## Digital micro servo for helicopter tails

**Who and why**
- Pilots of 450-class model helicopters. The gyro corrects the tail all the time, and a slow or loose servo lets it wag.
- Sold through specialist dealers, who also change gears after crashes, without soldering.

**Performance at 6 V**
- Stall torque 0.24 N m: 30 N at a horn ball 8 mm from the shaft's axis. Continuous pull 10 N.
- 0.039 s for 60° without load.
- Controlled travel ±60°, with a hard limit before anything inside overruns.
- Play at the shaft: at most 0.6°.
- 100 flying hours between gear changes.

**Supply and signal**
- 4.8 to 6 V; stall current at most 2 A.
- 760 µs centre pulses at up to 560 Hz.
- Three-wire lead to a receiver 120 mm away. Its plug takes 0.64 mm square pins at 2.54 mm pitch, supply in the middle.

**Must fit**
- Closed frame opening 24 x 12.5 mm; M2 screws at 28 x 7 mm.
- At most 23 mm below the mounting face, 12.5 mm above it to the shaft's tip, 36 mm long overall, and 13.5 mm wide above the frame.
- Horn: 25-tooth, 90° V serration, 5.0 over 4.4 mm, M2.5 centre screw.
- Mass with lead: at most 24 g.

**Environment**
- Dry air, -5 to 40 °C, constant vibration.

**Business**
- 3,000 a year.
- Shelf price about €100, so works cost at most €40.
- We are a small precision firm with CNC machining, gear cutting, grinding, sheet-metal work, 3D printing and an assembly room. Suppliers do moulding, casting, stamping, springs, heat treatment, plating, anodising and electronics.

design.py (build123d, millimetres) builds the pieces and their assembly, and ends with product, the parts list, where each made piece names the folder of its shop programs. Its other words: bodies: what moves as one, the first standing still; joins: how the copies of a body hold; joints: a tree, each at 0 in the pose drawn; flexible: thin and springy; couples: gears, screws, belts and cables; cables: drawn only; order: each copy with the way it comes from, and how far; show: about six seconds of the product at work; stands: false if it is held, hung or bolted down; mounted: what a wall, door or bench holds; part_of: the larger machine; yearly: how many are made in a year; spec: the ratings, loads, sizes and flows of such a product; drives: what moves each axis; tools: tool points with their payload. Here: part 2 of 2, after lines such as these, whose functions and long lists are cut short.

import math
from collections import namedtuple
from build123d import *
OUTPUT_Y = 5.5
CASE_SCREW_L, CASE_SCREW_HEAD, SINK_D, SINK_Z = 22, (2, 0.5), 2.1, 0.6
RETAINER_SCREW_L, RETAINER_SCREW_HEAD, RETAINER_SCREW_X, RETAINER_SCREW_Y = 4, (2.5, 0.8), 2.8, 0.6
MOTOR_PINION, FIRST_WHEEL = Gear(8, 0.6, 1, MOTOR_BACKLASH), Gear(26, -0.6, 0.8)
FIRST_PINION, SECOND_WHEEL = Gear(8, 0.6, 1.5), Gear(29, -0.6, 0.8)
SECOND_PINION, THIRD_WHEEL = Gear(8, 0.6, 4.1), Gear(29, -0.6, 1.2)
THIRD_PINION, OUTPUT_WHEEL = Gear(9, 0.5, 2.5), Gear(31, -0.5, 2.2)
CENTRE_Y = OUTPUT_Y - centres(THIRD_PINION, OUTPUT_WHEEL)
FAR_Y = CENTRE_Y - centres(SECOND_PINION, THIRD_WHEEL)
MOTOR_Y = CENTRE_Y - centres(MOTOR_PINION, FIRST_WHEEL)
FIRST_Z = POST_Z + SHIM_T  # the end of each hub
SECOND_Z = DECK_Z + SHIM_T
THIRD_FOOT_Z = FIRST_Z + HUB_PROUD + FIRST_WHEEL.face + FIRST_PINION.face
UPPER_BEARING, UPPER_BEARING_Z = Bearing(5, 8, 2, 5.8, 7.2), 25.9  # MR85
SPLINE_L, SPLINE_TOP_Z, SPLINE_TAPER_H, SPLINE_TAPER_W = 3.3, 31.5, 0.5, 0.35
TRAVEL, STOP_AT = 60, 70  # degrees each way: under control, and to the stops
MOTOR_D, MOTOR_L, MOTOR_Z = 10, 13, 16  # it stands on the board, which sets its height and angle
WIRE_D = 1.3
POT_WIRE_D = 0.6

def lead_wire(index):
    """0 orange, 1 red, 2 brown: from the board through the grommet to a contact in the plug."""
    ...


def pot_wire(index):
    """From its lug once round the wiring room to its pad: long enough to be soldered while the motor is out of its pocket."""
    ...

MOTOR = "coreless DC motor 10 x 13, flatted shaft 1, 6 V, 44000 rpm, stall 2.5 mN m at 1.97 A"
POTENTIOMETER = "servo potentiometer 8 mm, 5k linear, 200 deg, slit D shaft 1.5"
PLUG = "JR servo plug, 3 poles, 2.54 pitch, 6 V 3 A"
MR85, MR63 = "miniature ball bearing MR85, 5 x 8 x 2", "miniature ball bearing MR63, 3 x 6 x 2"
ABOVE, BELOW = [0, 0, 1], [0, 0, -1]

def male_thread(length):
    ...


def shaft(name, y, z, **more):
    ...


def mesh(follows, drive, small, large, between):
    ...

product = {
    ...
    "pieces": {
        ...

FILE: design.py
        "Side label": {"folder": "side_label", "material": "PET", "finish": "#ee6558 plastic"},
        "Round seal": {"folder": "round_seal", "material": "PET", "finish": "#d8d8d8 plastic"},
        "Motor can": {"bought": MOTOR, "material": "steel, nickel plated", "finish": "nickel", "grams": 4.3},
        "Motor rotor": {"bought": MOTOR, "material": "stainless steel", "finish": "steel", "grams": 0.1},
        "Potentiometer body": {"bought": POTENTIOMETER, "material": "PPS", "finish": "black plastic", "grams": 0.45},
        "Potentiometer shaft": {"bought": POTENTIOMETER, "material": "stainless spring steel", "finish": "stainless steel", "grams": 0.07},
        "Upper bearing outer ring": {"bought": MR85, "material": "bearing steel", "finish": "ground steel", "grams": 0.17},
        "Upper bearing inner ring": {"bought": MR85, "material": "bearing steel", "finish": "ground steel", "grams": 0.09},
        "Lower bearing outer ring": {"bought": MR63, "material": "bearing steel", "finish": "ground steel", "grams": 0.14},
        "Lower bearing inner ring": {"bought": MR63, "material": "bearing steel", "finish": "ground steel", "grams": 0.06},
        "Centre pin": {"bought": "hardened dowel pin 1.2 h6 x 10", "material": "hardened steel, 60 HRC", "finish": "ground steel", "grams": 0.09},
        "Far pin": {"bought": "hardened dowel pin 1.2 h6 x 8.2", "material": "hardened steel, 60 HRC", "finish": "ground steel", "grams": 0.07},
        "Shim": {"bought": "shim washer 1.25 x 2.4 x 0.1", "material": "phosphor bronze", "finish": "bronze", "grams": 0.003},
        "Case screw": {"bought": "precision pan head screw M1.4 x 22, cross recess, with locking patch", "material": "stainless steel 304",
                       "finish": "stainless steel", "grams": 0.24, "threads": male_thread(CASE_SCREW_L)},
        "Retainer screw": {"bought": "precision pan head screw M1.4 x 4, cross recess, with locking patch", "material": "stainless steel 304",
                           "finish": "stainless steel", "grams": 0.06, "threads": male_thread(RETAINER_SCREW_L)},
        "Plug housing": {"bought": PLUG, "material": "PA66", "finish": "#cf4a48 plastic", "grams": 0.2},
        "Plug contact": {"bought": PLUG, "material": "phosphor bronze", "finish": "gold", "grams": 0.06},
    },
    "bodies": {
        "case": ["Middle case-1"],
        "output": ["Output gear-1", "Upper bearing inner ring-1", "Lower bearing inner ring-1", "Potentiometer shaft-1"],
        "third gear": ["Third pinion-1", "Third wheel-1"],
        "second gear": ["Second pinion-1", "Second wheel-1"],
        "first gear": ["First pinion-1", "First wheel-1"],
        "rotor": ["Motor rotor-1", "Motor pinion-1"],
    },
    "joins": [
        ["Motor can-1", "Middle case-1", "glue"],  # it cures with the board lying in the closed bottom case
        ["Motor pinion-1", "Motor rotor-1", "glue"],  # the flat carries the torque
        ["Centre pin-1", "Middle case-1", "press"],
        ["Far pin-1", "Middle case-1", "press"],
        *[[f"{gear} wheel-1", f"{gear} pinion-1", "press"] for gear in ("First", "Second", "Third")],  # the stub teeth carry the torque
        ["Upper bearing outer ring-1", "Gear cover-1", "press"],
        ["Lower bearing outer ring-1", "Middle case-1", "press"],
        ["Control board-1", "Motor can-1", "solder"],
        ["Insulator-1", "Bottom case-1", "glue"],
        *[[label, case, "glue"] for label in ("Side label-1", "Round seal-1") for case in ("Middle case-1", "Bottom case-1")],
    ],
    "joints": [
        shaft("output", OUTPUT_Y, UPPER_BEARING_Z, range=[-TRAVEL, TRAVEL]),
        shaft("third gear", CENTRE_Y, THIRD_FOOT_Z),
        shaft("second gear", FAR_Y, SECOND_Z),
        shaft("first gear", CENTRE_Y, FIRST_Z),
        shaft("rotor", MOTOR_Y, MOTOR_Z),
    ],
    "couples": [
        mesh("third gear", "output", THIRD_PINION, OUTPUT_WHEEL, ["Third pinion-1", "Output gear-1"]),
        mesh("second gear", "third gear", SECOND_PINION, THIRD_WHEEL, ["Second pinion-1", "Third wheel-1"]),
        mesh("first gear", "second gear", FIRST_PINION, SECOND_WHEEL, ["First pinion-1", "Second wheel-1"]),
        mesh("rotor", "first gear", MOTOR_PINION, FIRST_WHEEL, ["Motor pinion-1", "First wheel-1"]),
    ],
    # At 6 V: peak is the stall torque, rated a third of it; speed is without load or gear friction, 0.033 s for 60 deg.
    # Play at the output, from teeth, pins and journals, last mesh first: 0.30 + 0.11 + 0.03 + 0.02 = 0.46 deg.
    "drives": [{"joint": "output", "by": ["Motor can-1", "Motor rotor-1"], "rated": 0.08, "peak": 0.24, "speed": 1795, "brake": False}],
    "tools": [{"on": "Output gear-1", "at": [0, OUTPUT_Y, SPLINE_TOP_Z], "payload_kg": 1}],
    # Rails: 4.8 to 6 V from the receiver by the red and brown wires, at most 2 A (plug 3 A); 3.3 V, 10 mA from regulator U2.
    # Command: 760 us pulses by the orange wire to controller U1.
    # Motor: bridge Q1 to Q4 (12 A), its two tags soldered into the board; U1 reads its current over shunt R1 and holds it to 2 A.
    # Potentiometer: 3.3 V, wiper and ground by three wires; the wiper goes through a filter to U1's converter.
    # It has no brake, fan or stop button: cutting the supply stops the motor.
    "cables": [  # the lead's three wires are joined side by side, soldered to the board and crimped into the contacts
        *[{"d": WIRE_D, "finish": colour, "through": lead_wire(k)} for k, colour in enumerate(("#ff6a3c plastic", "#d9343a plastic", "#9c5a40 plastic"))],
        *[{"d": POT_WIRE_D, "finish": colour, "through": pot_wire(k)} for k, colour in enumerate(("black plastic", "yellow plastic", "red plastic"))],
    ],
    "order": [
        {"put": ["Middle case-1"]},
        {"put": ["Lower bearing outer ring-1", "Lower bearing inner ring-1"], "from": ABOVE, "travel": 7},
        {"put": ["Centre pin-1", "Far pin-1"], "from": ABOVE, "travel": 6},  # while an anvil can still back the deck
        {"put": ["Potentiometer body-1", "Potentiometer shaft-1"], "from": BELOW, "travel": 13},
        {"put": ["Retainer-1"], "from": BELOW, "travel": 12},
        {"put": ["Retainer screw-1", "Retainer screw-2"], "from": BELOW, "travel": 13},
        {"group": "motor", "steps": [
            {"put": ["Motor can-1", "Motor rotor-1"]},
            {"put": ["Motor pinion-1"], "from": ABOVE, "travel": 4},
            {"put": ["Control board-1"], "from": BELOW, "travel": 5}]},
        {"put": ["@motor"], "from": BELOW, "travel": 15},
        {"put": ["Grommet-1"], "from": [0, 1, 0], "travel": 8},  # it is on the lead before that is soldered to the board
        {"group": "bottom", "steps": [{"put": ["Bottom case-1"]}, {"put": ["Insulator-1"], "from": ABOVE, "travel": 9}]},
        {"put": ["@bottom"], "from": BELOW, "travel": 9},  # its ledge pushes board and motor the last of their way, and its walls square them
        {"put": ["Shim-1", "Shim-2"], "from": ABOVE, "travel": 11},
        {"group": "first", "steps": [{"put": ["First pinion-1"]}, {"put": ["First wheel-1"], "from": BELOW, "travel": 3}]},
        {"put": ["@first"], "from": ABOVE, "travel": 12},
        {"group": "second", "steps": [{"put": ["Second pinion-1"]}, {"put": ["Second wheel-1"], "from": BELOW, "travel": 3}]},
        {"put": ["@second"], "from": ABOVE, "travel": 9},
        {"group": "last stage", "steps": [  # the third wheel lies in the output gear's neck, so both slip in and lift out together
            {"put": ["Output gear-1"]},
            {"group": "third", "steps": [{"put": ["Third pinion-1"]}, {"put": ["Third wheel-1"], "from": ABOVE, "travel": 3}]},
            {"put": ["@third"], "from": [0, -1, 0], "travel": 6}]},
        {"put": ["@last stage"], "from": ABOVE, "travel": 14},
        {"put": ["Shim-3", "Shim-4"], "from": ABOVE, "travel": 8},
        {"group": "cover", "steps": [{"put": ["Gear cover-1"]}, {"put": ["Upper bearing outer ring-1", "Upper bearing inner ring-1"], "from": BELOW, "travel": 10}]},
        {"put": ["@cover"], "from": ABOVE, "travel": 14},
        {"put": [f"Case screw-{n}" for n in range(1, 5)], "from": BELOW, "travel": 25},
        {"put": ["Side label-1"], "from": [-1, 0, 0], "travel": 5},
        {"put": ["Round seal-1"], "from": [0, -1, 0], "travel": 8},
        {"put": ["Plug housing-1", "Plug contact-1", "Plug contact-2", "Plug contact-3"], "from": ABOVE, "travel": 15},  # it comes on the lead
    ],
    "show": [
        {"move": {"output": TRAVEL}, "seconds": 1.2},
        {"move": {"output": -TRAVEL}, "seconds": 2},
        {"move": {"output": 25}, "seconds": 1},
        {"move": {"output": -15}, "seconds": 0.6},
        {"move": {"output": 10}, "seconds": 0.6},
        {"move": {"output": 0}, "seconds": 0.6},
    ],
    "part_of": "model helicopter",
    "stands": False,
    "mounted": ["Gear cover-1"],
    "spec": {
        "grams": 21,
        "volts": 6,
        "loads": [{"joint": "output", "newton_metres": 0.24}],
    },
}
